**Kick-off: flush residual-current breaker with overcurrent protection (RCBO) for wall boxes**

Installers want to protect a single socket or appliance at the wall, without going back to the distribution board. We need a two-module flush RCBO, phase plus neutral, that sits among the switches of a room. We plan 100,000 a year.

**Fit**
- It snaps from the front into the existing support frame. The frame's opening is 47.4 mm high, and its flange lies 4.4 to 6.0 mm behind the visible face.
- The surrounding plate fixes the visible face at 45 x 44.4 mm.
- Wall boxes are crowded: no more than 42 mm behind the frame's flange.
- No more than 100 g, because the plastic frame carries it alone.
- Conductors of 1.5 to 4 mm² enter from the back, in screw terminals to IEC 60999.

**Protection, to IEC 61009**
- 10 A, curve C: instantaneous trip between 50 and 100 A, slow trip between 11.3 and 14.5 A.
- 10 mA earth leakage, type A, working from 102 to 253 V.
- Breaks a 3,000 A fault.
- Both poles open, with at least 3 mm between open contacts. Overvoltage category III, 4 kV impulse.
- It must trip even if someone holds it on.
- The user can test it from the front. The test current is 10 to 25 mA at 120 V and at 230 V.
- A lamp shows that the load is live.

**Use**
- One finger switches it, with less than 20 N.
- The front is IP40 in its frame. The wall box is closed and unventilated, so losses stay below 2.5 W at 10 A.

**Cost**
Factory cost of 12 euros at most, tested and packed. The unit is replaced whole, so nobody needs to open it.

Processes and suppliers are open.

# The design

**What the brief loads onto a small box**

Three faults must open the same two contacts: a slow overload, a short circuit and 10 mA of leakage. One latch with three triggers is the cheapest answer. The frame's opening limits the height to 47.4 mm, or about 44.6 mm inside two 1.4 mm walls. The hardest cases are the 3 kA arc, the 4 kV impulse and 4 mm² wires in a shallow box.

**Poles side by side, with one partition**

Stacking the poles gives each the full width. But the phase needs almost 30 mm of height, from its pivot at +10 mm to the foot of its arc plates at -19.6 mm. The neutral arm needs about 19 mm more, so the stack doesn't fit.

I put the phase, its trips and the latch in the left half. The neutral, toroid, board, button and lamp go in the right half, with a 1.3 mm partition between. Only the main pin, a coupling bar, one current tab, the trip leads and the rivets in their plastic tubes cross it.

Steel side plates would carry the pins stiffly. Two plates of 40 x 42 x 1 mm weigh 26 g, which would take a 79 g device past 100 g, and they would need insulating. The pins sit in the plastic case.

**Contacts: one break per pole**

A bridge contact breaks twice, but it doubles the silver tips and the contact force that the finger must supply. A single swinging arm touches 16 mm from the pin. Turning 22 degrees, it opens 4.9 mm on the phase and 4.3 mm on the neutral. The neutral arm closes 0.6 mm earlier.

The arms are silvered copper, 1.2 mm thick, and the same piece serves both poles. The fixed tips are silver and tin oxide, which resists welding shut. I estimate 2.2 N at each contact.

**A toggle that lets go**

A rocker turns 44 degrees and pushes a wire link against a latch on the phase carrier. The contacts need 2 x 2.2 N x 16 mm = 70 N mm and the opening spring about 35 N mm. At a lever of 7.4 mm, the link carries about 14 N.

When on, the link's line lies 3.5 mm past the rocker's pivot, so the mechanism holds itself. Switching off takes 14 x 3.5 = 49 N mm, or about 5 N from a finger 10 mm out.

The latch's tip stands 0.5 mm deep on a tooth of the trip lever, 7.9 mm from the pin. The lever releases it after 0.5 / 7.9 rad = 3.6 degrees. The latch then folds aside and the carriers open, whatever the rocker does.

Carriers and trip lever are glass-filled PBT. PA6 takes up moisture and swells, which a 0.5 mm bite and the neutral carrier's push fit on the bar can't absorb. The latch is zinc-plated DC01 steel; it needs case-hardening, which isn't in the model yet.

**Overload: a hook of bimetal**

The current heats a 0.7 x 9 mm bimetal directly. Its free length of 27 mm has 1.1 µΩ m x 27 mm / 6.3 mm² = 4.7 mΩ, and loses 0.47 W at 10 A. I estimate 0.9 to 1.1 mm of tip movement at 11.3 A and 1.5 to 1.8 mm at 14.5 A, with release near 1.2 mm: 0.5 mm of gap and 0.3 mm of lever travel at the nose, and the rest for the strip's own flex and the 2 mm between nose and tip. That window is too narrow for unadjusted parts, so an M2 screw spreads the support to set each unit.

**Short circuit: coil, striker and plates**

A coil of 7.5 turns gives 375 ampere-turns at 50 A and 750 at 100 A. Its armature moves 2.2 mm and drives a striker into the trip lever. The lever then strikes the contact arm's heel, so the contact starts to part before the carriers have swung.

The arc runs down the fixed contact's runner into seven 0.8 mm steel plates with 1 mm gaps. Gas leaves through ten slots in the underside, 10 x 1.2 x 7.2 = 86 mm².

**Leakage: amplified, not passive**

At 10 mA, a 1,000-turn winding gives 10 µA. Across a 910 Ω burden that is 9 mV, or 0.09 µW. A passive polarised relay needs tens of microwatts. Power grows with the ring's section over its path. A ring 25 mm across, 10 mm in the bore and 18 mm long, about all that fits in front of the terminals, has 135 / 55 mm against 4.8 / 30 mm here, so it gives only about fifteen times more.

A detector chip and a thyristor therefore fire a second solenoid, fed from the load side so that opening cuts it off. The price is that leakage protection needs a live supply with its neutral intact. If the neutral breaks upstream, the phase still reaches the load and a touch can kill. With the neutral broken, the brief's leakage protection is therefore missed. Before release the board must get a functional-earth lead, which the model below still lacks, as a second return for detector and solenoid. Three things have to be worked out: where the lead leaves the case and what holds it against a pull, how it keeps its distance from live parts for 4 kV, and how the board joins the two returns. The board is fed from behind the toroid, so whatever it sends to earth counts as leakage, and until the solenoid fires must stay well below the 5 mA at which the breaker may not trip.

The test button bends a leaf onto a pin and passes current through 10 kΩ round the toroid: 23 mA at 230 V, 12 mA at 120 V.

**Where the 12 euros decide**

Both solenoids use the same yoke, core, armature, striker and spring. All four terminals share one cage and one screw, and three share a tongue. Four rivets close the case, since nobody opens it.

**Catching the frame, clamping the wire**

The cover's eight hooks reach 49.3 mm across, 0.95 mm per side beyond the opening. They fold back on themselves, so both legs spring. Tabs stop on the flange's front at 4.4 mm, and the hook tips catch its back at 6 mm.

In each terminal the screw stands on a copper tongue and draws a steel cage up against the wire. The wire never meets a turning screw.

**Processes at 100,000 a year**

- *Case, shroud, coil formers and toroid cup:* injection-moulded PA6 V0, with 0.5 degree draft on the case walls and slides for terminal holes and vents.
- *Cover, rocker and button:* moulded PC V0, painted silver, with gates hidden. The lens is clear PC.
- *Carriers, trip lever and strikers:* precision mouldings without undercuts, except for one slide in the trip lever.
- *Strip parts:* stamped, with one thickness each and holes clear of bends.
- *Cores, armatures and test pins:* cold-headed, in soft steel and brass. The FR4 board is reflow-soldered.
- *Link, short-circuit coil and coiled springs:* formed from wire. The trip winding and the toroid are wound, and the contact tips are pressed and sintered.
- *Coil screen:* die-cut vulcanised fibre, 0.8 mm, between the two solenoids.

**Bought parts**

Four 2 x 42 mm rivets, two 2 mm dowel pins, four M3 x 6 terminal screws and one M2 x 4 set screw.

**Assembly from the left wall outward**

1. Weld the fixed phase contact, coil and tongue on the bench. Add the solenoid and terminal, and lay them in the phase shell.
2. Add the arc plates, main pin and opening spring, then the phase carrier with the bimetal.
3. Fit latch, trip lever, link, small springs and rocker, then the fibre screen and leakage solenoid.
4. Put on the chassis and lay in the neutral contact.
5. Lay in the wired neutral carrier, toroid, load terminals, board and shroud. Weld the phase lead to the support's tab.
6. Close the lid, rivet, calibrate, lock the screw and snap on the cover. Test every trip.

**Check against the brief**

- *Frame and face:* sizes met; 45 x 44.4 mm, with hooks and tabs set to the given flange. The force and strain of snapping in are to be tested.
- *Depth:* met; 44 - 6 = 38 mm, of 42 mm allowed.
- *Mass:* met; 79 g and about 2 g of wire, against 100 g.
- *Terminals:* the 4.4 x 3.1 mm entry takes 4 mm²; clamping to be tested.
- *Instantaneous trip:* to be tested. At 50 A I estimate 0.6 N of pull against 0.7 N of preload, which is a thin margin. The striker spring's preload must be settled before release, from the pull measured at 50 and 100 A.
- *Slow trip:* to be tested; it depends on calibration.
- *Leakage, 102 to 253 V:* missed with the neutral broken, for want of the earth lead. To be tested with the neutral intact, on alternating and pulsating direct current for type A, and again with it broken once the lead is in. The burden is chosen for each unit. At 102 V the detector may need 140 ms to wake after closing.
- *3,000 A:* to be tested. The neutral has a walled room with vents but no arc plates.
- *Contact gap:* met; 4.3 mm at the smaller pole where 3 mm is needed, and an estimated 4.1 mm with all play taken up.
- *4 kV impulse:* to be tested. Clearance between the poles is about 3 mm, with nothing to spare, so the tolerances that could narrow it have still to be added up.
- *Trip while held on:* the latch has room to fold; to be tested.
- *Test current:* met; 12 and 23 mA, within 10 to 25 mA.
- *Lamp:* fed from the load side, which serves while the neutral is intact. Missed with the neutral broken: it is dark though the phase still reaches the load. Its return must be worked out together with the earth lead.
- *Finger force:* about 5 N to switch off; closing to be tested.
- *IP40:* to be tested. There are no gaskets; gaps round the centred rocker are about 0.4 mm at most, against a 1 mm probe.
- *Loss:* estimated at 1.8 W; to be tested.
- *Cost:* not costed. Shared parts, stampings and the riveted case serve it, but parts, assembly, testing and packing must yet be priced against the 12 euros.

Creep in the carriers will lower the contact force, by my estimate to 2 N.

design.py (build123d, millimetres) builds the pieces and their assembly, and ends with product, the parts list, where each made piece names the folder of its shop programs. Its other words: bodies: what moves as one, the first standing still; joins: how the copies of a body hold; joints: a tree, each at 0 in the pose drawn; after: joints that move first; holds_by: the pair that keeps a setting, or hand, or load; stops: copies that meet at the end of a range; loops: pins that close a linkage; couples: gears, screws, belts and cables; followers: pushed along until they touch; springs: their two ends; order: each copy with the way it comes from, and how far; show: about six seconds of the product at work; stands: false if it is held, hung or bolted down; mounted: what a wall, door or bench holds; bends: pressed aside as the other moves; in_place: wound, tied or threaded where it sits; limbs: a latch, tab or flap that bends as part of its piece; yearly: how many are made in a year; spec: the ratings, loads, sizes and flows of such a product; tools: tool points with their payload; harnesses: wires and cables with their ends, holds and runs, cut to length. Part 1 of 2:

FILE: design.py
"""Flush wall-box RCBO, 1P+N, C10, 10 mA, two modules wide."""
from math import acos, atan2, cos, degrees, hypot, radians, sin, tan

from build123d import *

# x runs to the right, y from the face into the wall, z up from the middle of the face.
LIFT = 24.65  # the middle of the face above the lower hooks
DRAFT = 0.5

# Front
FACE_W, FACE_H, FACE_T = 45, 44.4, 2
SKIRT_IN, SKIRT_OUT, SKIRT_END, SKIRT_W = 20.85, 22.4, 11.3, 12.6
MODULE = 11.35  # middle of each module
HOOKS = [side * MODULE + dx for side in (-1, 1) for dx in (-8.75, 8.75)]
TABS = [(side * MODULE + way * 2.8, way) for side in (-1, 1) for way in (-1, 1)]
HOOK_W, TAB_W, TAB_RIB, TAB_TOP = 2.85, 3.5, 1.05, 24.1
TAB_T = 2.4  # the frame's flange is caught between the backs of the tabs and the tips of the hooks
FRAME_OPENING, HOOK_TIP = 47.4, 6  # the case reaches 38 behind the frame
HOOK = [(21.15, -2), (21.28, -SKIRT_END), (23.1, -SKIRT_END), (23.68, -10.2), (LIFT, -HOOK_TIP), (23.6, -HOOK_TIP), (22.65, -10.2), (22.3, -10.2), (22.22, -2)]  # both legs spring
WINDOW_W, WINDOW_H = 18.3, 24.8
RECESS_X, RECESS_W, RECESS_TOP, RECESS_END, RECESS_SLOPE = 9.55, 19.9, 4.1, -3.2, 7
BUTTON_X, BUTTON_W, BUTTON_H, BUTTON_PLAY = 13.45, 8.4, 4.4, 0.2
COLLAR_W, COLLAR_H, COLLAR_END, BUTTON_PROUD = 11.4, 7.4, 3.4, 1
LENS_AT, LENS, LENS_FLANGE = (5.3, 11.2), 2.8, 4.4
LENS_BORES, LENS_SEAT = (6.2, 3), (3.1, 4.3)
LUG_X, LUG_W, LUG_Y = MODULE, 3, (5.4, 7.9)

# Rocker; places in the mechanism are (y, z)
ROCKER_W, ROCKER_R, ROCKER_WALL = 17.6, 12.9, 1.3
CREASE, RISE = (-5, -3.7), 35  # where the two finger faces meet, from the pivot, and the angle between them
PIVOT, THROW, ROCKER_BACK = (4.5, 2), 44, 1.6
CRANK, CRANK_OFF, CRANK_W, CRANKS = 9.5, 37, 3.8, [(-8.8, -6.6), (-4.8, -3.4)]

# Case
SIDE, FLOOR, SEAM, DECK, RIM = 22.2, -21, -0.5, 0.8, 20.2  # x of outside, left floor, partition and lid
STEP, BACK, NOSE, HALF, WALL = 11.5, 44, 20.8, 22.5, 1.4
RIVETS = [(4.9, -17.8), (4.9, 17.8), (31, -19.4), (27.5, 19.4)]
RIVET_GRIP, TUBE, KERB = 42, 5.2, 1.1
PIN, PIN_TIGHT, PIN_SEAT, PIN_RUN, PIN_FOOT, LEAD_IN = 2, 1.94, 2.05, 2.15, -21.4, 0.5
BARRIER = (10.8, 12.1, -0.84)  # front, back and top of the rib that stops the rocker
VENTS, VENT_W, ROCKER_ROOM = [13.8 + 2.4 * i for i in range(6)], 1.2, 13.4
PHASE_VENTS, NEUTRAL_VENTS = [(y, *x) for y in VENTS[:5] for x in ((-18.2, -11), (-9.5, -2.3))], [(y, 1.5, 7.3) for y in VENTS[2:]]
ARC_WALL, ARC_ROOF = [(11.3, -0.4), (11.3, -8.2), (16.4, -13.3), (16.4, -21.5)], 1.2  # between the neutral contacts and the board
LEAD_HOLE = (27.8, -5.2)

# Mechanism, measured from the main pin with the carriers upright. The play of its pivots takes the last 4 of their 26 degrees.
MAIN, LINK, LINK_D, LINK_X = (20, 10), 6.75, 1.2, -10.1
KNEE, STUD, STUD_END, LATCH_X, LATCH_T = (0, -7.5), (2, -10.6), -7.8, -12.4, 0.8
LATCH_REACH, BITE, RELIEF, LATCH_RESET, TRIP_SWING = 8, 0.5, 0.6, 4, 18
WEB_T, PHASE_WEB, NEUTRAL_WEB, JOURNAL, JOURNAL_L = 2.3, -14.85, 3.25, 4, 4.4
BAR, BAR_X = (-4.8, -1.3, 4.6, 7.8), (-18.6, 5.2)  # the bar that couples both poles
SOCKET_PLAY, SOCKET_MOUTH = 0.02, 0.3  # the neutral carrier is a push fit on the bar, so that both poles move as one
ARM_T, ARM_OFF, ARM_EDGE, NEUTRAL_LEAD = 1.2, 0.75, 1.3, 1.1  # the neutral arm stands this many degrees ahead
ARM = [(-1.3, 7), (-1.3, -5.1), (-2.9, -5.1), (-2.9, -6.9), (-1.3, -6.9), (-1.3, -13), (0, -19), (1.6, -19),
       (3.7, -16.7), (3.7, -15.3), (1.5, -12.5), (1.4, -8.6), (3, -6.6), (3, -5.4), (1.3, -4.4), (1.3, 7)]  # the trip lever knocks it open by its heel
SEAT, SEAT_V, SEAT_T, CONTACT_SPRING = -6.5, -6, 1.2, (3.2, 0.45)
PADDLE = [(4.1, 0.9), (4.2, -1.5), (3.7, -4.2), (3.7, -7.5), (4.8, -7.5), (4.8, -4.4), (5.3, -1.8), (5.3, 0.9), (5.1, 1.5), (4.6, 1.5)]  # the bimetal bears on its top
PADDLE_X, PADDLE_GAP, HUB = (-17.3, -2), (-12.7, -7.2), 4.2

# Current path: centre lines of the strips
STRIP_T, STRIP_R, TONGUE_W, TONGUE_Z = 1, 0.8, 4.4, 11.9
TONGUE = [(42.3, -TONGUE_Z), (33.75, -TONGUE_Z), (33.75, -4.7), (40, -4.7)]
NEUTRAL_STRIP = [TONGUE[0], (23.5, -TONGUE_Z), (23.5, -4.2)]
RUNNER, RUNNER_T, RUNNER_W = [(31, -3.4), (23.7, -3.4), (23.7, -8.3), (26, -10.6), (26, -19.6)], 0.8, 7.5
TIP, TIP_Z = (0.8, 2.6, 3), -6.1
# The screw stands on the tongue and draws the cage's floor up against the wire: 1.5 to 4 mm2, IEC 60999
CAGE_T, CAGE_W, CAGE_H, CAGE_L, CAGE_R, CAGE_Y, CAGE_Z = 1.2, 7, 8.1, 6, 0.6, 39.3, 7.1
PHASE_IN, NEUTRAL_IN, LOAD_X, CAGE_LIFT, SCREW_L, SCREW_PITCH = -17.4, 4.4, 16.6, 2.8, 6, 0.5
WIRE_HOLE, DRIVER_HOLE = (4.4, 3.1), 5
PLATES, PLATE_T, PLATE_W, PLATE_Z, COMB = [13.1 + 1.8 * i for i in range(7)], 0.8, 10.5, (-19.6, -10.6), 2.7
BIMETAL, BIMETAL_T, BIMETAL_W, BIMETAL_R, BIMETAL_X = [(23, 12.35), (41.3, 12.35), (41.3, 20.05), (36, 20.05)], 0.7, 9, 1, -6
SUPPORT, SUPPORT_FOOT, SUPPORT_TAB = [(32.4, 19.2), (39.9, 19.2), (39.9, 15), (30.7, 15)], (32.5, 38, FLOOR), (31.2, 34.2, 19.5)
ADJUSTER_Y, ADJUSTER_L, ADJUSTER_COLLAR = 34.6, 4, 0.8

# Solenoids, measured along their axis from the front of the yoke
SOLENOID_AT, SOLENOID_UP = (27, 3.5), 5.6
YOKE_L, YOKE_W, YOKE_R, BOBBIN_L, BOBBIN_D, FLANGE_T, FLANGE_W = 13.9, 8, 0.5, 11.8, 6.1, 0.8, 9.8
YOKE_LEGS, SCREEN_T, SCREEN_Z = (2.5, 3.7), 0.8, (-6, 9.4)
CORE_D, CORE_L, CORE_BORE, ARMATURE_D, ARMATURE_L, ARMATURE_BORE, IRON_EDGE = 4.8, 4.8, 2.4, 4.2, 7.4, (1.6, 2.5), 0.1
STROKE, STRIKER_D, STRIKER_OUT, STRIKER_SPRING = 2.2, 1.4, 1.35, (2.2, 0.2)
COIL_WIRE, COIL_R, COIL_PITCH, COIL_TURNS, COIL_BEND, WINDING_D = 1.2, 3.7, 1.26, 7.5, 2, 7.9

# Leakage section
TOROID_AT, TOROID_X, RING, RING_COVER, WINDING_GAP = (35.5, 0), 7.9, (8.2, 11, 3.4), 0.8, 0.6
CUP_D, CUP_BORE, CUP_H, CUP_WALL = 14, 5.2, 5.65, 0.65
BOARD_X, BOARD_H, BOARD_Y, BOARD_T = (0.9, 20.1), 38.4, 7.6, 1
LEAF_T, LEAF_W, LEAF_R, LEAF_KNEE, LEAF_RISE, LEAF_L, LEAF_FOOT = 0.25, 2.6, 1.5, -10.8, 12, 12.4, 4.1  # the leaf is live, and stays 3 from the neutral
TEST_PINS, TEST_PIN, TEST_HEAD = (-0.3, -13.2), (1.4, 2.2), (2.2, 1.2)


def polar(length, angle, start=(0, 0)):
    return start[0] + length * cos(radians(angle)), start[1] + length * sin(radians(angle))


def bearing(a, b):
    """Distance and direction from a to b."""
    return hypot(b[0] - a[0], b[1] - a[1]), degrees(atan2(b[1] - a[1], b[0] - a[0]))


def turned(point, angle, about=(0, 0)):
    far, way = bearing((0, 0), point)
    return polar(far, way + angle, about)


# The linkage at rest
CRANK_PIN = polar(CRANK, CRANK_OFF, PIVOT)
SPAN, SPAN_WAY = bearing(MAIN, CRANK_PIN)
KNEE_ARM = (KNEE[0] - STUD[0], KNEE[1] - STUD[1])
KNEE_FAR, KNEE_WAY = bearing((0, 0), turned(KNEE_ARM, LATCH_RESET, STUD))  # the latch stands back from the tooth
OPEN = SPAN_WAY - KNEE_WAY + degrees(acos((SPAN**2 + KNEE_FAR**2 - LINK**2) / (2 * SPAN * KNEE_FAR)))
KNEE_PIN, STUD_PIN = polar(KNEE_FAR, KNEE_WAY + OPEN, MAIN), turned(STUD, OPEN, MAIN)
STUD_FAR, STUD_WAY = bearing(STUD, (0, 0))
LATCH_WAY = STUD_WAY + degrees(acos((LATCH_REACH - RELIEF) / STUD_FAR))  # the latch presses just past the main pin, which eases its release
# After a trip the latch folds until the carriers lie on their stop, furthest as the link passes dead centre
STUD_SPAN, STUD_BEARING = bearing(PIVOT, STUD_PIN)
KNEE_R, KNEE_REST = bearing(STUD_PIN, KNEE_PIN)
KNEE_FOLDED = STUD_BEARING + degrees(acos(((CRANK + LINK) ** 2 - KNEE_R**2 - STUD_SPAN**2) / (2 * KNEE_R * STUD_SPAN)))
LATCH_SWING, DEAD_CENTRE = KNEE_REST - KNEE_FOLDED, CRANK_OFF - bearing(PIVOT, polar(KNEE_R, KNEE_FOLDED, STUD_PIN))[1]
PHASE_X, NEUTRAL_X = PHASE_WEB - ARM_OFF, NEUTRAL_WEB + ARM_OFF
MAGNETIC_X, LEAKAGE_X = FLOOR + SOLENOID_UP, SEAM - SOLENOID_UP
SCREEN_X, BOBBIN_AT = (FLOOR + SEAM - SCREEN_T) / 2 + 0.1, STRIP_T + 0.05
PLUNGER_AT = BOBBIN_AT + CORE_L + STROKE
YOKE = [(STRIP_T / 2, YOKE_LEGS[0]), (STRIP_T / 2, STRIP_T / 2 - SOLENOID_UP), (YOKE_L - STRIP_T / 2, STRIP_T / 2 - SOLENOID_UP), (YOKE_L - STRIP_T / 2, YOKE_LEGS[1])]
CAGE_SIDE, CAGE_ROOF, CAGE_LINING = (CAGE_W - CAGE_T) / 2, CAGE_H - CAGE_T / 2, CAGE_H - 1.5 * CAGE_T - 0.08
CAGE = [(1.9, CAGE_LINING), (-CAGE_SIDE, CAGE_LINING), (-CAGE_SIDE, CAGE_T / 2), (CAGE_SIDE, CAGE_T / 2), (CAGE_SIDE, CAGE_ROOF), (-CAGE_SIDE, CAGE_ROOF)]
TIPS = [(PHASE_X, RUNNER[1][0] - RUNNER_T / 2), (NEUTRAL_X, NEUTRAL_STRIP[1][0] - STRIP_T / 2)]  # the neutral closes 0.6 earlier
LEAF = [(LEAF_KNEE - LEAF_FOOT, LEAF_T / 2), (LEAF_KNEE, LEAF_T / 2), polar(LEAF_L, LEAF_RISE, (LEAF_KNEE, LEAF_T / 2))]
BUTTON_TIP = BOARD_Y - LEAF_T + LEAF_KNEE * tan(radians(LEAF_RISE))
BUTTON_TRAVEL = BOARD_Y - TEST_HEAD[1] - LEAF_T - BUTTON_TIP  # until the leaf lies between the button and the pin
SUPPORT_Z, SHROUD_X, SPLICE_Z = SUPPORT[-1][1], NEUTRAL_IN + CAGE_W / 2 + 0.15, SOLENOID_AT[1] - WINDING_D / 2 - 0.75

# Torsion springs: wire, coil radius, pitch, whole turns and the points that the legs bear on
ROCKER_SPRING = (0.5, 1.6, 1.1, 8, (-7.5, 2.5), (7.5, -2.68))
OPENING_SPRING = (0.8, 3.75, 0.85, 3, (5.6, 6.4), turned((BAR[0], BAR[2] - 0.4), OPEN))
RESET_SPRING = (0.3, 2.45, 0.4, 4, (3.58, -6.8), (BAR[0], BAR[2] - 0.05))
LATCH_SPRING = (0.3, 1.3, 0.38, 8, (-1.51, 3.88), (-3.92, 9.5))
ROCKER_SPRING_X, OPENING_SPRING_X, RESET_SPRING_X, LATCH_SPRING_X = -18.3, -20.55, -3.6, -11.4


def spring_legs(wire, radius, pitch, turns, first, last):
    """Angle at which the coil starts, the angle that it is wound through, and the length of each leg."""
    (far1, way1), (far2, way2) = bearing((0, 0), first), bearing((0, 0), last)
    start, end = way1 + degrees(acos(radius / far1)), way2 - degrees(acos(radius / far2))
    return start, 360 * turns + (end - start) % 360, (far1**2 - radius**2) ** 0.5, (far2**2 - radius**2) ** 0.5 + 0.8


def polygon(points):
    return Face(Wire.make_polygon(points))


def rectangle(x0, x1, y0, y1, radius=0):
    face = polygon([(x0, y0), (x1, y0), (x1, y1), (x0, y1)])
    return face.fillet_2d(radius, face.vertices()) if radius else face


def drafted(face, root, tip, mode=Mode.ADD, plane=Plane.XY, angle=DRAFT):
    """Extrudes a face from the height root to the height tip, narrowing on the way."""
    solid = Solid.extrude_taper(face, (0, 0, abs(tip - root)), angle)
    add(plane * Pos(Z=root) * (solid if tip > root else solid.mirror(Plane.XY)), mode=mode)


def rib(x0, x1, y0, y1, root, tip, mode=Mode.ADD, plane=Plane.XY):
    drafted(rectangle(*sorted((x0, x1)), *sorted((y0, y1))), root, tip, mode, plane)


def post(at, d, root, tip, mode=Mode.ADD):
    drafted(Pos(*at) * Face(Wire.make_circle(d / 2)), root, tip, mode)


def block(x0, x1, y0, y1, z0, z1, mode=Mode.ADD):
    add(Pos(min(x0, x1), min(y0, y1), min(z0, z1)) * Solid.make_box(abs(x1 - x0), abs(y1 - y0), abs(z1 - z0)), mode=mode)


def rod(at, d, z0, z1, mode=Mode.ADD, plane=Plane.XY):
    add(plane * Pos(*at, min(z0, z1)) * Solid.make_cylinder(d / 2, abs(z1 - z0)), mode=mode)


def bent(line, thickness, radius):
    """The section of a strip that is bent along a centre line."""
    with BuildSketch() as section:
        with BuildLine():
            FilletPolyline(*line, radius=radius + thickness / 2)
        trace(line_width=thickness)
    return section.sketch


def on_latch(along, across, swing=0):
    """A point measured from where the latch meets the tooth: away from the stud, and toward the main pin."""
    return polar(across, LATCH_WAY - swing - 90, polar(LATCH_REACH + along, LATCH_WAY - swing, STUD))


# Front pieces: X is x, Y is z, Z points out of the wall
def make_hook(profile=HOOK):
    with BuildPart() as hook:
        with BuildSketch(Plane.YZ):
            Polygon(*profile, align=None)
        extrude(amount=HOOK_W, both=True)
        rib(-HOOK_W / 2 - 0.03, HOOK_W / 2 + 0.03, 20, 30, -FACE_T, -SKIRT_END, Mode.INTERSECT)
    return hook.part


def make_cover():
    hook = make_hook()
    hook = hook.fillet(0.25, hook.edges().filter_by(lambda e: e.length > 4 and e.center().Y > 23.8))
    with BuildPart() as edge:
        for x in (-MODULE, MODULE):
            rib(x - SKIRT_W / 2, x + SKIRT_W / 2, SKIRT_IN, SKIRT_OUT, -FACE_T, -SKIRT_END)
        with Locations(*[(x, 0) for x in HOOKS]):
            add(hook)
        for x, way in TABS:
            extrude(Pos(Z=-FACE_T) * rectangle(x - TAB_W / 2, x + TAB_W / 2, 21.5, TAB_TOP, 0.2), -TAB_T)
            extrude(Pos(Z=-FACE_T) * rectangle(*sorted((x + way * TAB_W / 2, x + way * (TAB_W / 2 - TAB_RIB))), 21.5, TAB_TOP, 0.2), TAB_RIB)
            guide = [(22, -3), (FRAME_OPENING / 2 - 0.1, -3), (FRAME_OPENING / 2 - 0.15, -HOOK_TIP), (22, -HOOK_TIP - 1.3)]  # centres the module in the frame
            extrude(Plane.YZ.offset(x + way) * polygon(guide), TAB_RIB / 2, both=True)
        for x in (-LUG_X, LUG_X):
            block(x - LUG_W / 2 - 0.15, x + LUG_W / 2 + 0.15, 20, 23, 0.4 - LUG_Y[0], -LUG_Y[1] - 0.05, Mode.SUBTRACT)
    with BuildPart() as cover:
        with BuildSketch():
            RectangleRounded(FACE_W, FACE_H, 0.6)
        extrude(amount=-FACE_T)
        fillet(cover.edges().group_by(Axis.Z)[-1], 0.45)
        add(edge.part)
        add(edge.part, rotation=(0, 0, 180))
        with BuildSketch(Plane.XY.offset(-FACE_T)), Locations((BUTTON_X, 0)):
            RectangleRounded(COLLAR_W, COLLAR_H, 0.8)
        extrude(amount=FACE_T - COLLAR_END)
        with BuildPart(mode=Mode.SUBTRACT):  # the ramp that lets a finger reach the button
            drafted(rectangle(RECESS_X - RECESS_W / 2, RECESS_X + RECESS_W / 2, -6, RECESS_TOP, 0.7), 0, -1, angle=30)
            split(bisect_by=Plane(Pos(Y=RECESS_END) * Rot(X=-RECESS_SLOPE)))
        window = rectangle(-MODULE - WINDOW_W / 2, -MODULE + WINDOW_W / 2, PIVOT[1] - WINDOW_H / 2, PIVOT[1] + WINDOW_H / 2, 0.6)
        extrude(window, -FACE_T, mode=Mode.SUBTRACT)
        with BuildSketch(Plane.YZ.offset(-MODULE)), Locations((PIVOT[1], -PIVOT[0])):
            Circle(ROCKER_R + 0.25)
        extrude(amount=ROCKER_W / 2 + 0.25, both=True, mode=Mode.SUBTRACT)
        with BuildSketch():
            with Locations((BUTTON_X, 0)):
                RectangleRounded(BUTTON_W + 2 * BUTTON_PLAY, BUTTON_H + 2 * BUTTON_PLAY, 0.3)
            with Locations(LENS_AT):
                RectangleRounded(LENS, LENS, 0.4)
        extrude(amount=-COLLAR_END, mode=Mode.SUBTRACT)
    return cover.part


def make_button():
    flange = COLLAR_END + 1
    with BuildPart() as button:
        drafted(rectangle(-BUTTON_W / 2, BUTTON_W / 2, -BUTTON_H / 2, BUTTON_H / 2, 0.35), -COLLAR_END, BUTTON_PROUD)
        fillet(button.edges().group_by(Axis.Z)[-1], 0.25)
        extrude(Pos(Z=-flange) * rectangle(-BUTTON_W / 2 - 0.9, BUTTON_W / 2 + 0.9, -BUTTON_H / 2 - 0.8, BUTTON_H / 2 + 0.8, 0.5), 1)
        for way in (-1, 1):
            rib(way * 1, way * 3, -1, 1, -flange, BUTTON_PROUD - 1.4, Mode.SUBTRACT)
        block(-0.95, 0.95, -1.4, 0, -flange, -BUTTON_TIP)
    return button.part


def make_lens():
    half = LENS / 2 + 0.02
    with BuildPart() as lens:
        extrude(Pos(Z=-FACE_T) * rectangle(-half, half, -half, half, 0.42), FACE_T + 0.1)
        fillet(lens.edges().group_by(Axis.Z)[-1], 0.35)
        extrude(Pos(Z=-FACE_T) * rectangle(-LENS_FLANGE / 2, LENS_FLANGE / 2, -LENS_FLANGE / 2, LENS_FLANGE / 2, 0.5), -1)
        post((0, 0), 2.6, -FACE_T - 1, 1.6 - BOARD_Y)
    return lens.part


def make_board():
    with BuildPart() as board:
        extrude(rectangle(*BOARD_X, -BOARD_H / 2, BOARD_H / 2), BOARD_T)
        for z in TEST_PINS:
            rod((BUTTON_X, z), TEST_PIN[0] + 0.1, 0, BOARD_T, Mode.SUBTRACT)
    return board.part


def make_test_pin():
    with BuildPart() as pin:
        rod((0, 0), TEST_HEAD[0], 0, TEST_HEAD[1])
        fillet(pin.edges().sort_by(Axis.Z)[-1], 0.4)
        rod((0, 0), TEST_PIN[0], -TEST_PIN[1], 0)
    return pin.part


def make_test_spring():
    with BuildPart() as leaf:
        extrude(bent(LEAF, LEAF_T, LEAF_R), LEAF_W / 2, both=True)
        rod((TEST_PINS[1], 0), TEST_PIN[0] + 0.1, -1, 1, Mode.SUBTRACT, Plane.XZ)
    return leaf.part


# Case and mechanism: X is y, Y is z, Z is x
def case_outline(root, tip, inset=0, mode=Mode.ADD):
    drafted(rectangle(FACE_T + inset * 0.85, STEP + 4, inset - NOSE, NOSE - inset, 0.6), root, tip, mode)
    drafted(rectangle(STEP + inset, BACK - inset, inset - HALF, HALF - inset, 0.6 if inset else 1.2), root, tip, mode)


def rivet_tubes(root, tip):
    for y, z in RIVETS:
        rib(max(y - TUBE / 2, 2.6), y + TUBE / 2, z - TUBE / 2 + (0.4 if z < 0 else 0), z + TUBE / 2 - (0.4 if z > 0 else 0), root, tip)


def rivet_holes(root, tip):
    for at in RIVETS:
        post(at, 2.45, root, tip, Mode.SUBTRACT)
        for way in (-1, 1):
            rod(at, 3.7, way * RIVET_GRIP / 2, way * SIDE, Mode.SUBTRACT)


def cover_lugs(x):
    for way in (-1, 1):
        ramp = [(LUG_Y[0] - 0.2, 20.4), (LUG_Y[1], 20.4), (LUG_Y[1], 21.45), (LUG_Y[1] - 0.6, 21.45)]
        extrude(Pos(Z=x) * polygon([(y, way * z) for y, z in ramp]), LUG_W / 2, both=True)


def wire_entry(x, way):
    """A funnel that leads into the open cage."""
    z = way * (CAGE_Z + CAGE_T + WIRE_HOLE[1] / 2)
    sections = [Plane.YZ.offset(y) * Pos(z, x) * Wire.make_rect(WIRE_HOLE[1] + flare, WIRE_HOLE[0] + flare / 2) for y, flare in ((CAGE_Y + CAGE_L / 2, 0), (BACK - 1.1, 0), (BACK + 0.1, 2))]
    return Solid.make_loft(sections, ruled=True)


def terminal_holes(x, way):
    add(wire_entry(x, way), mode=Mode.SUBTRACT)
    rod((CAGE_Y, x), DRIVER_HOLE, -way * (HALF - 2), -way * HALF, Mode.SUBTRACT, Plane.XZ)


def cage_guide(way, root, tip):
    rib(CAGE_Y - CAGE_L / 2 - 1.45, CAGE_Y - CAGE_L / 2 - 0.1, way * (TONGUE_Z + 0.55), way * (HALF - 1), root, tip)


def cage_wall(way, root, tip, end):
    """The stop of the open cage, and the stop of the wire, on which the tongue rests."""
    y0, y1, z0, z1, z2 = CAGE_Y - CAGE_L / 2 - 1.3, CAGE_Y - CAGE_L / 2 - 0.1, CAGE_Z - 1.75, CAGE_Z - 0.05, TONGUE_Z - 0.55
    drafted(polygon([(y, way * z) for y, z in ((y0, z0), (end, z0), (end, z1), (y1, z1), (y1, z2), (y0, z2))][::way]), root, tip)


def tongue_stop(way, root, tip):
    rib(TONGUE[1][0] - 1.85, TONGUE[1][0] - 0.65, way * 6, way * 10, root, tip)


def pin_mouth(at, x, way):
    add(Solid.make_cone(PIN_SEAT / 2 + LEAD_IN, PIN_SEAT / 2 - 0.1, LEAD_IN + 0.1, Plane((*at, x), z_dir=(0, 0, way))), mode=Mode.SUBTRACT)


def vents(slots):
    return [Pos(y - VENT_W / 2, -HALF - 5, x0) * Solid.make_box(VENT_W, 7, x1 - x0) for y, x0, x1 in slots]


def solenoid_seat():
    """A kerb round the lower solenoid, and four posts that hold both solenoids and the screen between them."""
    y, z = SOLENOID_AT
    block(y - 1.05, BACK - 1, z - FLANGE_W / 2 - 1.15, z + FLANGE_W / 2 + 1.15, FLOOR, FLOOR + KERB)
    block(y - 0.05, y + YOKE_L + 0.15, z - FLANGE_W / 2 - 0.15, z + FLANGE_W / 2 + 0.15, FLOOR, FLOOR + KERB, Mode.SUBTRACT)
    inner, outer = YOKE_W / 2 + 0.05, YOKE_W / 2 + 1.25
    corner = [(-1.25, 1.1), (-0.05, 1.1), (-0.05, inner), (STRIP_T, inner), (STRIP_T, outer), (-1.25, outer)]
    for way in (-1, 1):
        drafted(polygon([(y + u, z + way * v) for u, v in corner][::way]), FLOOR, SEAM - 2)
        rib(y + YOKE_L - STRIP_T, BACK - 1, z + way * inner, z + way * outer, FLOOR, SEAM - 2)


def make_shell():
    with BuildPart() as shell:
        case_outline(SEAM, -SIDE)
        case_outline(SEAM, FLOOR, WALL, Mode.SUBTRACT)
        rivet_tubes(FLOOR, SEAM)
        rib(0, 8, PIVOT[1] - ROCKER_ROOM, PIVOT[1] + ROCKER_ROOM, SEAM, FLOOR, Mode.SUBTRACT)  # room for the rocker
        rib(*BARRIER[:2], 0.6 - NOSE, BARRIER[2], FLOOR, SEAM)
        rod(PIVOT, 4.2, FLOOR, -MODULE - ROCKER_W / 2 - 0.15)
        post(MAIN, 6.2, FLOOR, PHASE_X - ARM_T / 2 - 0.15)
        rod(MAIN, JOURNAL + 0.3, PHASE_WEB - JOURNAL_L - 0.15, PHASE_WEB, Mode.SUBTRACT)
        solenoid_seat()
        block(BARRIER[1] - 0.5, RUNNER[-1][0] + 1.9, 1 - HALF, PLATE_Z[1] + 1, FLOOR, FLOOR + COMB)  # comb of the arc chute
        for y in PLATES:
            block(y - 0.02, y + PLATE_T + 0.02, PLATE_Z[0] - 0.05, PLATE_Z[1] + 0.05, FLOOR, FLOOR + COMB, Mode.SUBTRACT)
        block(RUNNER[-1][0] - 0.55, RUNNER[-1][0] + 0.7, PLATE_Z[0] - 0.3, PLATE_Z[1] + 1, FLOOR, FLOOR + COMB, Mode.SUBTRACT)  # room for the runner
        block(PLATES[-1] - 0.02, RUNNER[-1][0], PLATE_Z[1] - 0.8, PLATE_Z[1] + 1, FLOOR, FLOOR + COMB, Mode.SUBTRACT)
        with BuildPart():  # seat of the fixed contact
            block(RUNNER[1][0] - 1.5, RUNNER[1][0] + 3, RUNNER[2][1] + 0.8, -2, FLOOR, FLOOR + 2)
            extrude(Pos(Z=FLOOR) * bent(RUNNER, RUNNER_T + 0.1, STRIP_R - 0.05), 2, dir=(0, 0, 1), mode=Mode.SUBTRACT)
        top = PHASE_IN + CAGE_W / 2
        cage_guide(-1, FLOOR, top)
        cage_wall(-1, FLOOR, top, BACK - 1)
        tongue_stop(-1, FLOOR, top)
        rib(SUPPORT_FOOT[0] - 1.3, SUPPORT_FOOT[1] + 1.3, SUPPORT_Z - 1.8, SUPPORT_Z + 1.8, FLOOR, FLOOR + 3)  # socket of the bimetal support
        block(*SUPPORT_FOOT[:2], SUPPORT_Z - STRIP_T / 2 + 0.03, SUPPORT_Z + STRIP_T / 2 - 0.03, FLOOR, FLOOR + 3, Mode.SUBTRACT)
        add(vents(PHASE_VENTS), mode=Mode.SUBTRACT)
        cover_lugs(-LUG_X)
        terminal_holes(PHASE_IN, -1)
        rod((ADJUSTER_Y, BIMETAL_X), 2.2, 2 - HALF, -HALF, Mode.SUBTRACT, Plane.XZ)
        for at in (PIVOT, MAIN):
            rod(at, PIN_TIGHT, PIN_FOOT, PHASE_WEB, Mode.SUBTRACT)
        rivet_holes(SEAM, -SIDE)
    return shell.part


def make_chassis():
    with BuildPart() as chassis:
        case_outline(SEAM, RIM)
        case_outline(RIM, DECK, WALL - 0.2, Mode.SUBTRACT)
        rivet_tubes(DECK, RIM)
        # Phase side
        rod(PIVOT, 4.2, SEAM, -MODULE + ROCKER_W / 2 + 0.15)
        for z in (PLATE_Z[1] - 1.4, PLATE_Z[0] + 2):  # ribs that keep the arc plates in their comb
            rib(BARRIER[1] + 0.1, RUNNER[-1][0] + 1.5, z - 0.7, z + 0.7, SEAM, FLOOR + PLATE_W + 0.15)
        rib(RUNNER[1][0] - 0.4, RUNNER[1][0] + 1.2, -9, -4.5, SEAM, FLOOR + RUNNER_W + 0.1)
        for y in (CAGE_Y - 2.3, CAGE_Y + 2.3):  # ribs that take the screwdriver's torque
            rib(y - 0.7, y + 0.7, -17.5, -8, SEAM, PHASE_IN + CAGE_W / 2 + 0.15)
        rib(STUD_PIN[0] - 1, MAIN[0] + 3.5, -1.3, 0, SEAM, STUD_END + 0.15)  # keeps the latch spring on its stud
        # Neutral side
        rod(PIVOT, 4, DECK, DECK + 0.8)
        block(BOARD_Y + BOARD_T + 0.05, BOARD_Y + BOARD_T + 1.25, -9, 3, DECK, DECK + 0.9)  # ledge behind the board
        for way in (-1, 1):
            rib(BOARD_Y + BOARD_T + 0.05, STEP - 0.9, way * 17.8, way * (NOSE - 0.8), DECK, RIM)
            cage_guide(way, DECK, RIM)
            rib(BACK - 2.4, BACK - 1, way * 3.8, way * (CAGE_Z - 1.8), DECK, RIM)  # shelf under the lid's cage wall
            post(polar(CUP_D / 2 + 1.2, way * 125, TOROID_AT), 2.2, DECK, TOROID_X + 4.5)
            post(polar(6.5, way * 125, TOROID_AT), 2.2, DECK, TOROID_X - 0.05)
        for y in (CAGE_Y - CAGE_L / 2, CAGE_Y + CAGE_L / 2):  # ledges of the upper terminal
            rib(y - 0.9, y + 0.9, TONGUE_Z + 0.6, TONGUE_Z + 2.2, DECK, LOAD_X - CAGE_W / 2 - 0.15)
        cage_wall(-1, DECK, TOROID_X - 0.05, BACK - 1)
        rib(40.8, BACK - 1, 2 - CAGE_Z, -CAGE_Z + 0.05, DECK, TOROID_X + 4.5)  # keeps the shroud off the toroid
        y, z = NEUTRAL_STRIP[1]
        rib(y + 0.55, y + 1.75, z + 1.7, ARC_WALL[0][1], DECK, SHROUD_X - 0.05)
        rib(y - 1, CAGE_Y - CAGE_L / 2 - 1, z - 1.75, z - 0.55, DECK, NEUTRAL_IN + 1.2)
        block(y - 1.65, y - 0.55, z - 1.75, z + 2, DECK, NEUTRAL_IN + 1.2)
        drafted(polygon(ARC_WALL + [(y + 1.2, z + rise) for (y, z), rise in zip(ARC_WALL[::-1], (0, 0.5, 0.5, 0))]), DECK, SHROUD_X - 0.05)
        rib(ARC_WALL[0][0] + 0.5, y + 1, ARC_WALL[0][1] - ARC_ROOF, ARC_WALL[0][1], DECK, NEUTRAL_X - ARM_T)
        add(vents(NEUTRAL_VENTS), mode=Mode.SUBTRACT)
        for mouth, depth, angle in ((0.08, DECK, 0.01), (LEAD_IN, SEAM + LEAD_IN, 45)):  # slot of the support's tab
            slot = rectangle(SUPPORT_TAB[0] - mouth, SUPPORT_TAB[1] + mouth, SUPPORT_Z - STRIP_T / 2 - mouth, SUPPORT_Z + STRIP_T / 2 + mouth)
            drafted(slot, SEAM, depth, Mode.SUBTRACT, angle=angle)
        with BuildSketch(Plane.XY.offset(SEAM)):  # window of the coupling bar, whose rear end is the off stop
            front, rear = BAR[0] - 0.3, BAR[1] - 0.05
            Polygon(turned((front, BAR[2] - 0.9), 7, MAIN), turned((rear, BAR[2] - 0.4), OPEN, MAIN), turned((rear, BAR[3] + 0.4), OPEN, MAIN),
                    turned((front, BAR[3] + 0.4), OPEN, MAIN), turned((front, BAR[3] + 0.4), 7, MAIN), align=None)
            with Locations(LEAD_HOLE):
                Circle(1.3)
            with Locations(MAIN):
                Circle(PIN_SEAT / 2)
        extrude(amount=DECK - SEAM, mode=Mode.SUBTRACT)
        rod(PIVOT, PIN_SEAT, -3, PIN_FOOT + 22.1, Mode.SUBTRACT)
        pin_mouth(PIVOT, -MODULE + ROCKER_W / 2 + 0.15, 1)
        pin_mouth(MAIN, SEAM, 1)
        block(0, 3.6, -COLLAR_H / 2 - 0.2, COLLAR_H / 2 + 0.2, BUTTON_X - COLLAR_W / 2 - 0.15, BUTTON_X + COLLAR_W / 2 + 0.15, Mode.SUBTRACT)
        rib(FACE_T + 0.5, LENS_SEAT[1], LENS_AT[1] - 3.7, LENS_AT[1] + 4.3, DECK, LENS_AT[0] + 4.2)  # seat behind the lens
        for d, depth in zip(LENS_BORES, LENS_SEAT):
            rod(LENS_AT[::-1], d, 0, depth, Mode.SUBTRACT, Plane.YZ)
        cover_lugs(LUG_X)
        for x, way in ((NEUTRAL_IN, -1), (LOAD_X, -1), (LOAD_X, 1)):
            terminal_holes(x, way)
        rivet_holes(RIM, SEAM)
    return chassis.part


def make_lid():
    with BuildPart() as lid:
        case_outline(SEAM, SIDE)
        split(bisect_by=Plane.XY.offset(RIM))
        post(MAIN, 6.5, RIM, NEUTRAL_X + ARM_T / 2 + 0.15)
        rod(MAIN, JOURNAL + 0.3, 0, NEUTRAL_WEB + JOURNAL_L + 0.15, Mode.SUBTRACT)
        rod(MAIN, PIN_SEAT, 0, PIN_FOOT + 30.1, Mode.SUBTRACT)
        post(MAIN, 3.8, SIDE, 10, Mode.SUBTRACT)
        for way in (-1, 1):
            cage_wall(way, RIM, TOROID_X + CUP_H + 0.1, BACK - WALL)
            tongue_stop(way, RIM, TOROID_X + CUP_H + 0.1)
            block(STEP + 2, 24.5, way * (HALF - 2.5), way * (HALF - 1.3), RIM, RIM - 1)  # lips inside the rim
        for place in ((22, -18), (23.5, -2.2)):  # posts that hold the shroud down
            post(place, 2.4, RIM, SHROUD_X + ARC_ROOF + 0.05)
        for y in (BOARD_Y - 1.35, BOARD_Y + BOARD_T + 0.05):  # slot for the board's edge
            block(y, y + 1.2, -7.5, 7.5, RIM, RIM - 0.8)
        rivet_holes(RIM, SIDE)
    return lid.part


def make_shroud():
    """It parts the neutral terminals, and roofs the room of the neutral contacts."""
    x0, x1, top, low = SHROUD_X, LOAD_X - CAGE_W / 2 - 0.15, ARC_WALL[0][1], 1.45 - HALF
    with BuildPart() as shroud:
        roof = [*ARC_WALL[:3], (ARC_WALL[3][0], low), (28.3, low), (28.3, -16.7), (34.7, -16.7), (34.7, -12.3), (37, -12.3), (37, -8.1), (25.3, -8.1), (25.3, top)]
        extrude(Pos(Z=x0) * polygon(roof), ARC_ROOF)
        block(ARC_WALL[0][0] + 1.3, NEUTRAL_STRIP[1][0] + 0.45, top - ARC_ROOF, top, x0, NEUTRAL_X + ARM_T)
        block(26, 29, -TONGUE_Z - 0.6, -TONGUE_Z + 0.6, x0, NEUTRAL_IN + TONGUE_W / 2 + 0.1)  # holds the neutral contact down
        rib(CAGE_Y - CAGE_L / 2 + 0.05, BACK - WALL - 0.05, 1.45 - HALF, -CAGE_Z, x0, x1)
        for z in (-20, -13.8):
            rib(CAGE_Y - CAGE_L / 2 + 1.15, BACK - WALL - 1.15, z, z + 5.1, x1, x0 + 1.2, Mode.SUBTRACT)
        post(TOROID_AT, CUP_D + 1.3, x1, x0, Mode.SUBTRACT)
    return shroud.part


def make_rocker():
    """Drawn at half throw, so that it leaves its mould along X."""
    def outline(inset):
        with BuildSketch() as side:
            Circle(ROCKER_R - inset)
            crease = (CREASE[0] + inset, CREASE[1] + inset * tan(radians(RISE / 2)))
            notch = [(crease[0], -20), crease, polar(20, 90 + RISE, crease), (-25, -20)]
            Polygon(*[turned(p, -THROW / 2) for p in notch], align=None, mode=Mode.SUBTRACT)
            corners = side.vertices().filter_by(lambda v: v.X < 0).sort_by(Axis.Y)
            fillet(corners[1], 3 + inset)
            fillet([corners[0], corners[2]], 0.7)
        return side.sketch

    half, inside = ROCKER_W / 2, ROCKER_R - ROCKER_WALL
    pin = polar(CRANK, CRANK_OFF - THROW / 2)
    with BuildPart() as rocker:
        extrude(outline(0), half, both=True)
        rib(-20, 20, -half, half, ROCKER_BACK, -20, Mode.INTERSECT, Plane.YZ)
        fillet(rocker.edges().filter_by(lambda e: min(abs(e.position_at(t).Z) for t in (0, 1)) > half - 0.5 and e.position_at(0.5).X < 1), 0.3)
        with BuildPart(mode=Mode.SUBTRACT):
            extrude(outline(ROCKER_WALL), half, both=True)
            extrude(polygon([(-0.3, 0.01 - inside), (3, -inside - 0.05), (3, inside + 0.05), (-0.3, inside - 0.01)]), half, both=True)
            rib(-20, 20, 1.2 - half, half - 1.2, 3, -20, Mode.INTERSECT, Plane.YZ)
        for way in (-1, 1):
            rod((0, 0), 5, way * (half - 1.15), way * (half - 0.05))
        with BuildSketch(mode=Mode.PRIVATE) as crank:
            Polygon((-8, -2.7), (0, -2.5), polar(CRANK_W / 2, -73, pin), polar(CRANK_W / 2, 88, pin), (-8, 4.8), align=None)
            with Locations(pin):
                Circle(CRANK_W / 2)
            add(outline(ROCKER_WALL / 2), mode=Mode.INTERSECT)
        for left, right in CRANKS:
            with BuildPart():
                extrude(crank.sketch, half)
                rib(-20, 20, left + MODULE, right + MODULE, -9, 12, Mode.INTERSECT, Plane.YZ)
        rod((0, 0), PIN_RUN, -half, half, Mode.SUBTRACT)
        rod(pin, LINK_D + 0.15, -half, half, Mode.SUBTRACT)
    return rocker.part


def make_link():
    with BuildPart() as link:
        with BuildLine():
            path = FilletPolyline((0, 0, SEAM - 0.15), (0, 0, LINK_X), (LINK, 0, LINK_X), (LINK, 0, LATCH_X - 0.1), radius=LINK_D)
        with BuildSketch(Plane(path @ 0, z_dir=path % 0)):
            Circle(LINK_D / 2)
        sweep()
    return link.part


def make_latch():
    with BuildPart() as latch:
        with BuildSketch() as plate:
            Polygon(on_latch(BITE / 2, 0), on_latch(BITE / 2, -0.7), on_latch(-0.7, -1.6), on_latch(-LATCH_REACH, -2), STUD, on_latch(-4, 0), align=None)
            with Locations(STUD):
                Circle(2)
            far, way = bearing(STUD, KNEE)
            with Locations(polar(far / 2, way, STUD)):
                SlotCenterToCenter(far, 3.5, rotation=way)
            with Locations(STUD):
                Circle(0.95, mode=Mode.SUBTRACT)
            with Locations(KNEE):
                Circle(LINK_D / 2 + 0.05, mode=Mode.SUBTRACT)
        extrude(amount=LATCH_T)
    return latch.part


def carrier_body(web, way, outline):
    """The web, the journal of the moving contact and the seat of its spring. The contact lies toward way."""
    with BuildSketch(Plane.XY.offset(web)) as plate:
        Polygon(*outline, (SEAT - SEAT_T, -2), (SEAT - SEAT_T, SEAT_V - 2), (SEAT, SEAT_V - 2), (SEAT, SEAT_V + 1.9), (0, SEAT_V + 1.9), align=None)
        Circle(3.2)
    extrude(plate.sketch, WEB_T, dir=(0, 0, -way))
    rod((0, 0), JOURNAL, web, web + way * JOURNAL_L)
    block(SEAT - SEAT_T, SEAT, SEAT_V - 2, SEAT_V + 1.9, web, web + way * 2.5)
    block(SEAT, SEAT + 1, SEAT_V - 0.8, SEAT_V + 0.8, web, web + way * 2 * ARM_OFF)
    rod((0, 0), PIN_RUN, FLOOR, RIM, Mode.SUBTRACT)


def make_phase_carrier():
    face = PHASE_WEB + WEB_T
    with BuildPart() as carrier:
        carrier_body(PHASE_WEB, -1, [(2, 0), (2, 2), (BAR[1], BAR[3]), (BAR[0], BAR[3])])
        with BuildSketch(Plane.XY.offset(PHASE_WEB)):
            Polygon((-0.8, -2), (-0.8, SEAT_V - 2), (-4.8, SEAT_V - 2), (-4.8, -11), (1.4, -12), (3.2, -9.4), (1.1, -8.8), (2.4, -2), align=None)
            with Locations(STUD):
                Circle(1.8)
        extrude(amount=WEB_T)
        rod(on_latch(-2.6, -2.32, -LATCH_RESET), 1.2, face, face + 1.1)  # stop of the latch
        rod(STUD, 1.75, face, STUD_END)
        rib(*BAR, PHASE_WEB, BAR_X[0])
        rib(*BAR, face, BAR_X[1])
    return carrier.part


def make_neutral_carrier():
    shrunk = (NEUTRAL_WEB - WEB_T / 2 - PHASE_WEB - WEB_T) * tan(radians(DRAFT)) - SOCKET_PLAY
    socket, mouth = (Rot(Z=-NEUTRAL_LEAD) * rectangle(BAR[0] + inset, BAR[1] - inset, BAR[2] + inset, BAR[3] - inset) for inset in (shrunk, shrunk - SOCKET_MOUTH))
    with BuildPart() as carrier:
        carrier_body(NEUTRAL_WEB, 1, [(2, 0), (2, 2), (BAR[1] + 1.2, BAR[3] + 1.1), (BAR[0] - 1.2, BAR[3] + 1.1)])
        extrude(socket, NEUTRAL_WEB, mode=Mode.SUBTRACT)
        drafted(mouth, NEUTRAL_WEB - WEB_T, NEUTRAL_WEB - WEB_T + 2 * SOCKET_MOUTH, Mode.SUBTRACT, angle=45)
    return carrier.part


def make_trip_lever():
    left, right = PADDLE_GAP
    with BuildPart() as lever:
        for tip in PADDLE_X:
            drafted(polygon(PADDLE[::-1]), LATCH_X, tip)
        block(0, 8, -9, -2.2, left, right, Mode.SUBTRACT)  # the latch swings through here
        post((0, 0), HUB, LATCH_X, SEAM - 0.15)
        rib(1.3, 4.8, -0.7, 0.7, LATCH_X, RESET_SPRING_X - 0.6)
        with BuildSketch(Plane.XY.offset(LATCH_X)):  # the tooth, with a ramp that the latch resets over
            clear = [polar(LATCH_REACH + 0.55, LATCH_WAY - angle, STUD) for angle in (14, 24, 34, 44)]
            Polygon(on_latch(2, -1.3), on_latch(BITE / 2 + 0.02, -1.3), on_latch(BITE / 2 + 0.02, 0.02), on_latch(-BITE / 2, 0.02), on_latch(-BITE / 2, 0.4),
                    *clear, (0.5, -1.9), (-1.6, 1.2), on_latch(2.2, 3), align=None)
        extrude(amount=1.5)
        rod((0, 0), PIN_RUN, FLOOR, SEAM, Mode.SUBTRACT)
    return lever.part


def make_moving_contact():
    with BuildPart() as arm:
        with BuildSketch() as plate:
            Polygon(*ARM, align=None)
            Circle(3.6)
            fillet(plate.vertices().filter_by(lambda v: v.Y < -14), 1)
            Circle(JOURNAL / 2 + 0.08, mode=Mode.SUBTRACT)
        extrude(amount=ARM_T / 2, both=True)
    return arm.part


def make_torsion_spring(wire, radius, pitch, *ends):
    start, angle, first, last = spring_legs(wire, radius, pitch, *ends)
    height = pitch * angle / 360
    with BuildPart() as spring:
        with BuildSketch(Plane.XZ), Locations((radius, height / 2)):
            SlotCenterToCenter(height, wire + 0.02, rotation=90)  # the room that the turns take
        revolve(axis=Axis.Z)
        for way, z, leg in ((start, 0, -first), (start + angle, height, last)):
            rod((0, 0), wire, 0, leg, plane=Plane((*polar(radius, way), z), z_dir=polar(1, way + 90)))
    return spring.part


def make_rocker_spring():
    return make_torsion_spring(*ROCKER_SPRING)


def make_opening_spring():
    return make_torsion_spring(*OPENING_SPRING)


def make_reset_spring():
    return make_torsion_spring(*RESET_SPRING)


def make_latch_spring():
    return make_torsion_spring(*LATCH_SPRING)


def make_coil_spring(outer, wire, length):
    with BuildPart() as spring:
        rod((0, 0), outer, 0, length)
        rod((0, 0), outer - 2 * wire, 0, length, Mode.SUBTRACT)
    return spring.part


def make_contact_spring():
    return make_coil_spring(*CONTACT_SPRING, -ARM_EDGE - SEAT)


def make_striker_spring():
    return make_coil_spring(*STRIKER_SPRING, PLUNGER_AT - STRIP_T)


def make_strip(line, thickness, radius, width):
    with BuildPart() as strip:
        extrude(bent(line, thickness, radius), width / 2, both=True)
    return strip.part


def make_tongue():
    return make_strip(TONGUE, STRIP_T, STRIP_R, TONGUE_W)


def make_neutral_contact():
    return make_strip(NEUTRAL_STRIP, STRIP_T, STRIP_R, TONGUE_W)


def make_phase_contact():
    return make_strip(RUNNER, RUNNER_T, STRIP_R, RUNNER_W)


def make_contact_tip():
    with BuildPart() as tip:
        Box(*TIP)
        fillet(tip.edges().filter_by(Axis.X), 0.3)
    return tip.part


def make_cage():
    with BuildPart() as cage:
        add(make_strip(CAGE, CAGE_T, CAGE_R, CAGE_L))
        rod((0, 0), 3, -CAGE_H, 2 * CAGE_T + 0.5 - CAGE_H, Mode.SUBTRACT, Plane.XZ)  # M3 through the doubled roof
    return cage.part


def make_support():
    with BuildPart() as support:
        add(make_strip(SUPPORT, STRIP_T, STRIP_R, BIMETAL_W))
        for y0, y1, x in (SUPPORT_FOOT, SUPPORT_TAB):
            block(y0, y1, SUPPORT_Z - STRIP_T / 2, SUPPORT_Z + STRIP_T / 2, 0, x - BIMETAL_X)
        rod((ADJUSTER_Y, 0), 2 + STRIP_T, -SUPPORT[0][1], STRIP_T / 2 + ADJUSTER_COLLAR - SUPPORT[0][1], plane=Plane.XZ)
        rod((ADJUSTER_Y, 0), 2, -SUPPORT[0][1] - 1, 2 - SUPPORT[0][1], Mode.SUBTRACT, Plane.XZ)  # M2
    return support.part


def make_bimetal():
    return make_strip(BIMETAL, BIMETAL_T, BIMETAL_R, BIMETAL_W)


def make_screen():
    """It insulates the short-circuit coil, which stays live, from the trip winding on the load side."""
    y, z = SOLENOID_AT
    with BuildPart() as screen:
        with BuildSketch():
            add(rectangle(y + 0.05, BACK - WALL - 0.2, z - YOKE_W / 2, z + YOKE_W / 2))
            add(rectangle(y + BOBBIN_AT, y + BOBBIN_AT + BOBBIN_L, *SCREEN_Z))
        extrude(amount=SCREEN_T)
    return screen.part


def make_arc_plate():
    middle, height = PHASE_X - FLOOR - 0.05, PLATE_Z[1] - PLATE_Z[0]
    with BuildPart() as plate:
        with BuildSketch() as outline:
            Polygon((0, 0), (PLATE_W, 0), (PLATE_W, height), (middle + 2.6, height), (middle, height - 4.6), (middle - 2.6, height), (0, height), align=None)
            fillet(outline.vertices(), 0.5)
        extrude(amount=PLATE_T)
    return plate.part


# Solenoid pieces: in the yoke and the formers X runs along the axis, Y away from the wall that they stand on; the round pieces have their axis along Z
def make_yoke():
    with BuildPart() as yoke:
        add(make_strip(YOKE, STRIP_T, YOKE_R, YOKE_W))
        fillet(yoke.edges().filter_by(Axis.X).group_by(Axis.Y)[-1], YOKE_LEGS[1])
        rod((0, 0), STRIKER_D + 0.2, 0, STRIP_T, Mode.SUBTRACT, Plane.YZ)
        rod((0, 0), ARMATURE_D + 0.5, YOKE_L - STRIP_T, YOKE_L, Mode.SUBTRACT, Plane.YZ)
    return yoke.part


def make_former(*flanges):
    """A tube with flanges, each of which stands on the wall and reaches over to the screen."""
    with BuildPart() as former:
        rod((0, 0), BOBBIN_D, 0, BOBBIN_L, plane=Plane.YZ)
        for x, reach in flanges:
            for tip in (SOLENOID_UP, 0.03 - reach):
                rib(x, x + FLANGE_T, -FLANGE_W / 2, FLANGE_W / 2, 0, tip, plane=Plane.XZ)
        block(0, BOBBIN_L, -SOLENOID_UP, STRIP_T + YOKE_R - SOLENOID_UP, -YOKE_W / 2 - 0.05, YOKE_W / 2 + 0.05, Mode.SUBTRACT)
        rod((0, 0), CORE_D - 0.06, 0, CORE_L, Mode.SUBTRACT, Plane.YZ)
        rod((0, 0), ARMATURE_D + 0.2, CORE_L, BOBBIN_L, Mode.SUBTRACT, Plane.YZ)
    return former.part


def make_coil_tube():
    return make_former((0, SCREEN_X - MAGNETIC_X))


def make_bobbin():
    return make_former(*[(x, LEAKAGE_X - SCREEN_X - SCREEN_T) for x in (0, BOBBIN_L - FLANGE_T)])


def make_iron(d, length, bore, depth):
    with BuildPart() as iron:
        rod((0, 0), d, 0, length)
        chamfer(iron.edges().filter_by(GeomType.CIRCLE), IRON_EDGE)
        rod((0, 0), bore, 0, depth, Mode.SUBTRACT)
    return iron.part


def make_core():
    return make_iron(CORE_D, CORE_L, CORE_BORE, CORE_L)


def make_armature():
    return make_iron(ARMATURE_D, ARMATURE_L, *ARMATURE_BORE)


def make_striker():
    with BuildPart() as striker:
        post((0, 0), STRIKER_D + 0.05, 0, -PLUNGER_AT - STRIKER_OUT)
        rod((0, 0), ARMATURE_BORE[0] + 0.06, 0, ARMATURE_BORE[1])
    return striker.part


def make_trip_winding():
    with BuildPart() as winding:
        rod((0, 0), WINDING_D, FLANGE_T + 0.05, BOBBIN_L - FLANGE_T - 0.05)
        rod((0, 0), BOBBIN_D + 0.06, 0, BOBBIN_L, Mode.SUBTRACT)
    return winding.part


def coil_leads():
    """How far each lead drops from the axis, and how far it then runs along what it is welded to."""
    return [(SOLENOID_AT[1] - z - COIL_WIRE / 2, run) for z, run in ((RUNNER[0][1] + RUNNER_T / 2, 5.4), (TONGUE[-1][1] + STRIP_T / 2, 7.6))]

def make_coil():
    (drop1, run1), (drop2, run2) = coil_leads()
    length = COIL_TURNS * COIL_PITCH
    with BuildPart() as coil:
        with BuildLine() as path:
            FilletPolyline((COIL_R - run1, -drop1, 0), (COIL_R, -drop1, 0), (COIL_R, 0, 0), radius=COIL_BEND)
            Helix(COIL_PITCH, length, COIL_R)
            FilletPolyline((-COIL_R, 0, length), (-COIL_R, -drop2, length), (run2 - COIL_R, -drop2, length), radius=COIL_BEND)
        with BuildSketch(Plane((COIL_R - run1, -drop1, 0), z_dir=(1, 0, 0))):
            Circle(COIL_WIRE / 2)
        sweep(is_frenet=True, transition=Transition.TRANSFORMED)
    return coil.part


def make_toroid_core():
    with BuildPart() as ring:
        rod((0, 0), RING[1], RING_COVER, RING_COVER + RING[2])
        rod((0, 0), RING[0], 0, 10, Mode.SUBTRACT)
    return ring.part


def make_toroid_winding():
    bore, outer, height = RING
    with BuildPart() as winding:
        with BuildSketch(Plane.XZ), Locations(((bore + outer) / 4, height / 2 + RING_COVER)):
            RectangleRounded((outer - bore) / 2 + 2 * RING_COVER, height + 2 * RING_COVER, RING_COVER)
            Rectangle((outer - bore) / 2 + 0.02, height + 0.02, mode=Mode.SUBTRACT)
        revolve(axis=Axis.Z)
        block(outer / 2 - 0.2, outer, -WINDING_GAP / 2, WINDING_GAP / 2, RING_COVER + 0.2, RING_COVER + height - 0.2, Mode.SUBTRACT)  # between the first turn and the last
    return winding.part


def make_toroid_cup():
    with BuildPart() as cup:
        rod((0, 0), CUP_D, 0, CUP_H)
        rod((0, 0), CUP_D - 2 * CUP_WALL, 0, CUP_H - CUP_WALL, Mode.SUBTRACT)
        rod((0, 0), CUP_BORE + 2 * CUP_WALL, 0, CUP_H)
        rod((0, 0), CUP_BORE, 0, CUP_H, Mode.SUBTRACT)
        fillet(cup.edges().filter_by(GeomType.CIRCLE).group_by(SortBy.RADIUS)[0], 0.3)
        block(-CUP_D, 1 - CUP_D / 2, -0.6, 2.4, 0, 3.6, Mode.SUBTRACT)  # the leads leave here
    return cup.part


# Bought parts
def make_pin(length):
    with BuildPart() as pin:
        rod((0, 0), PIN, 0, length)
        chamfer(pin.edges().filter_by(GeomType.CIRCLE), 0.2)
    return pin.part


def make_rivet():
    with BuildPart() as rivet:
        with BuildSketch(Plane.XZ):
            with BuildLine():
                Polyline((1.75, 0), (1, 0), (1, -RIVET_GRIP), (1.75, -RIVET_GRIP))
                RadiusArc((1.75, -RIVET_GRIP), (0, -RIVET_GRIP - 1.2), 1.9)
                Line((0, -RIVET_GRIP - 1.2), (0, 1.2))
                RadiusArc((0, 1.2), (1.75, 0), 1.9)
            make_face()
        revolve(axis=Axis.Z)
    return rivet.part
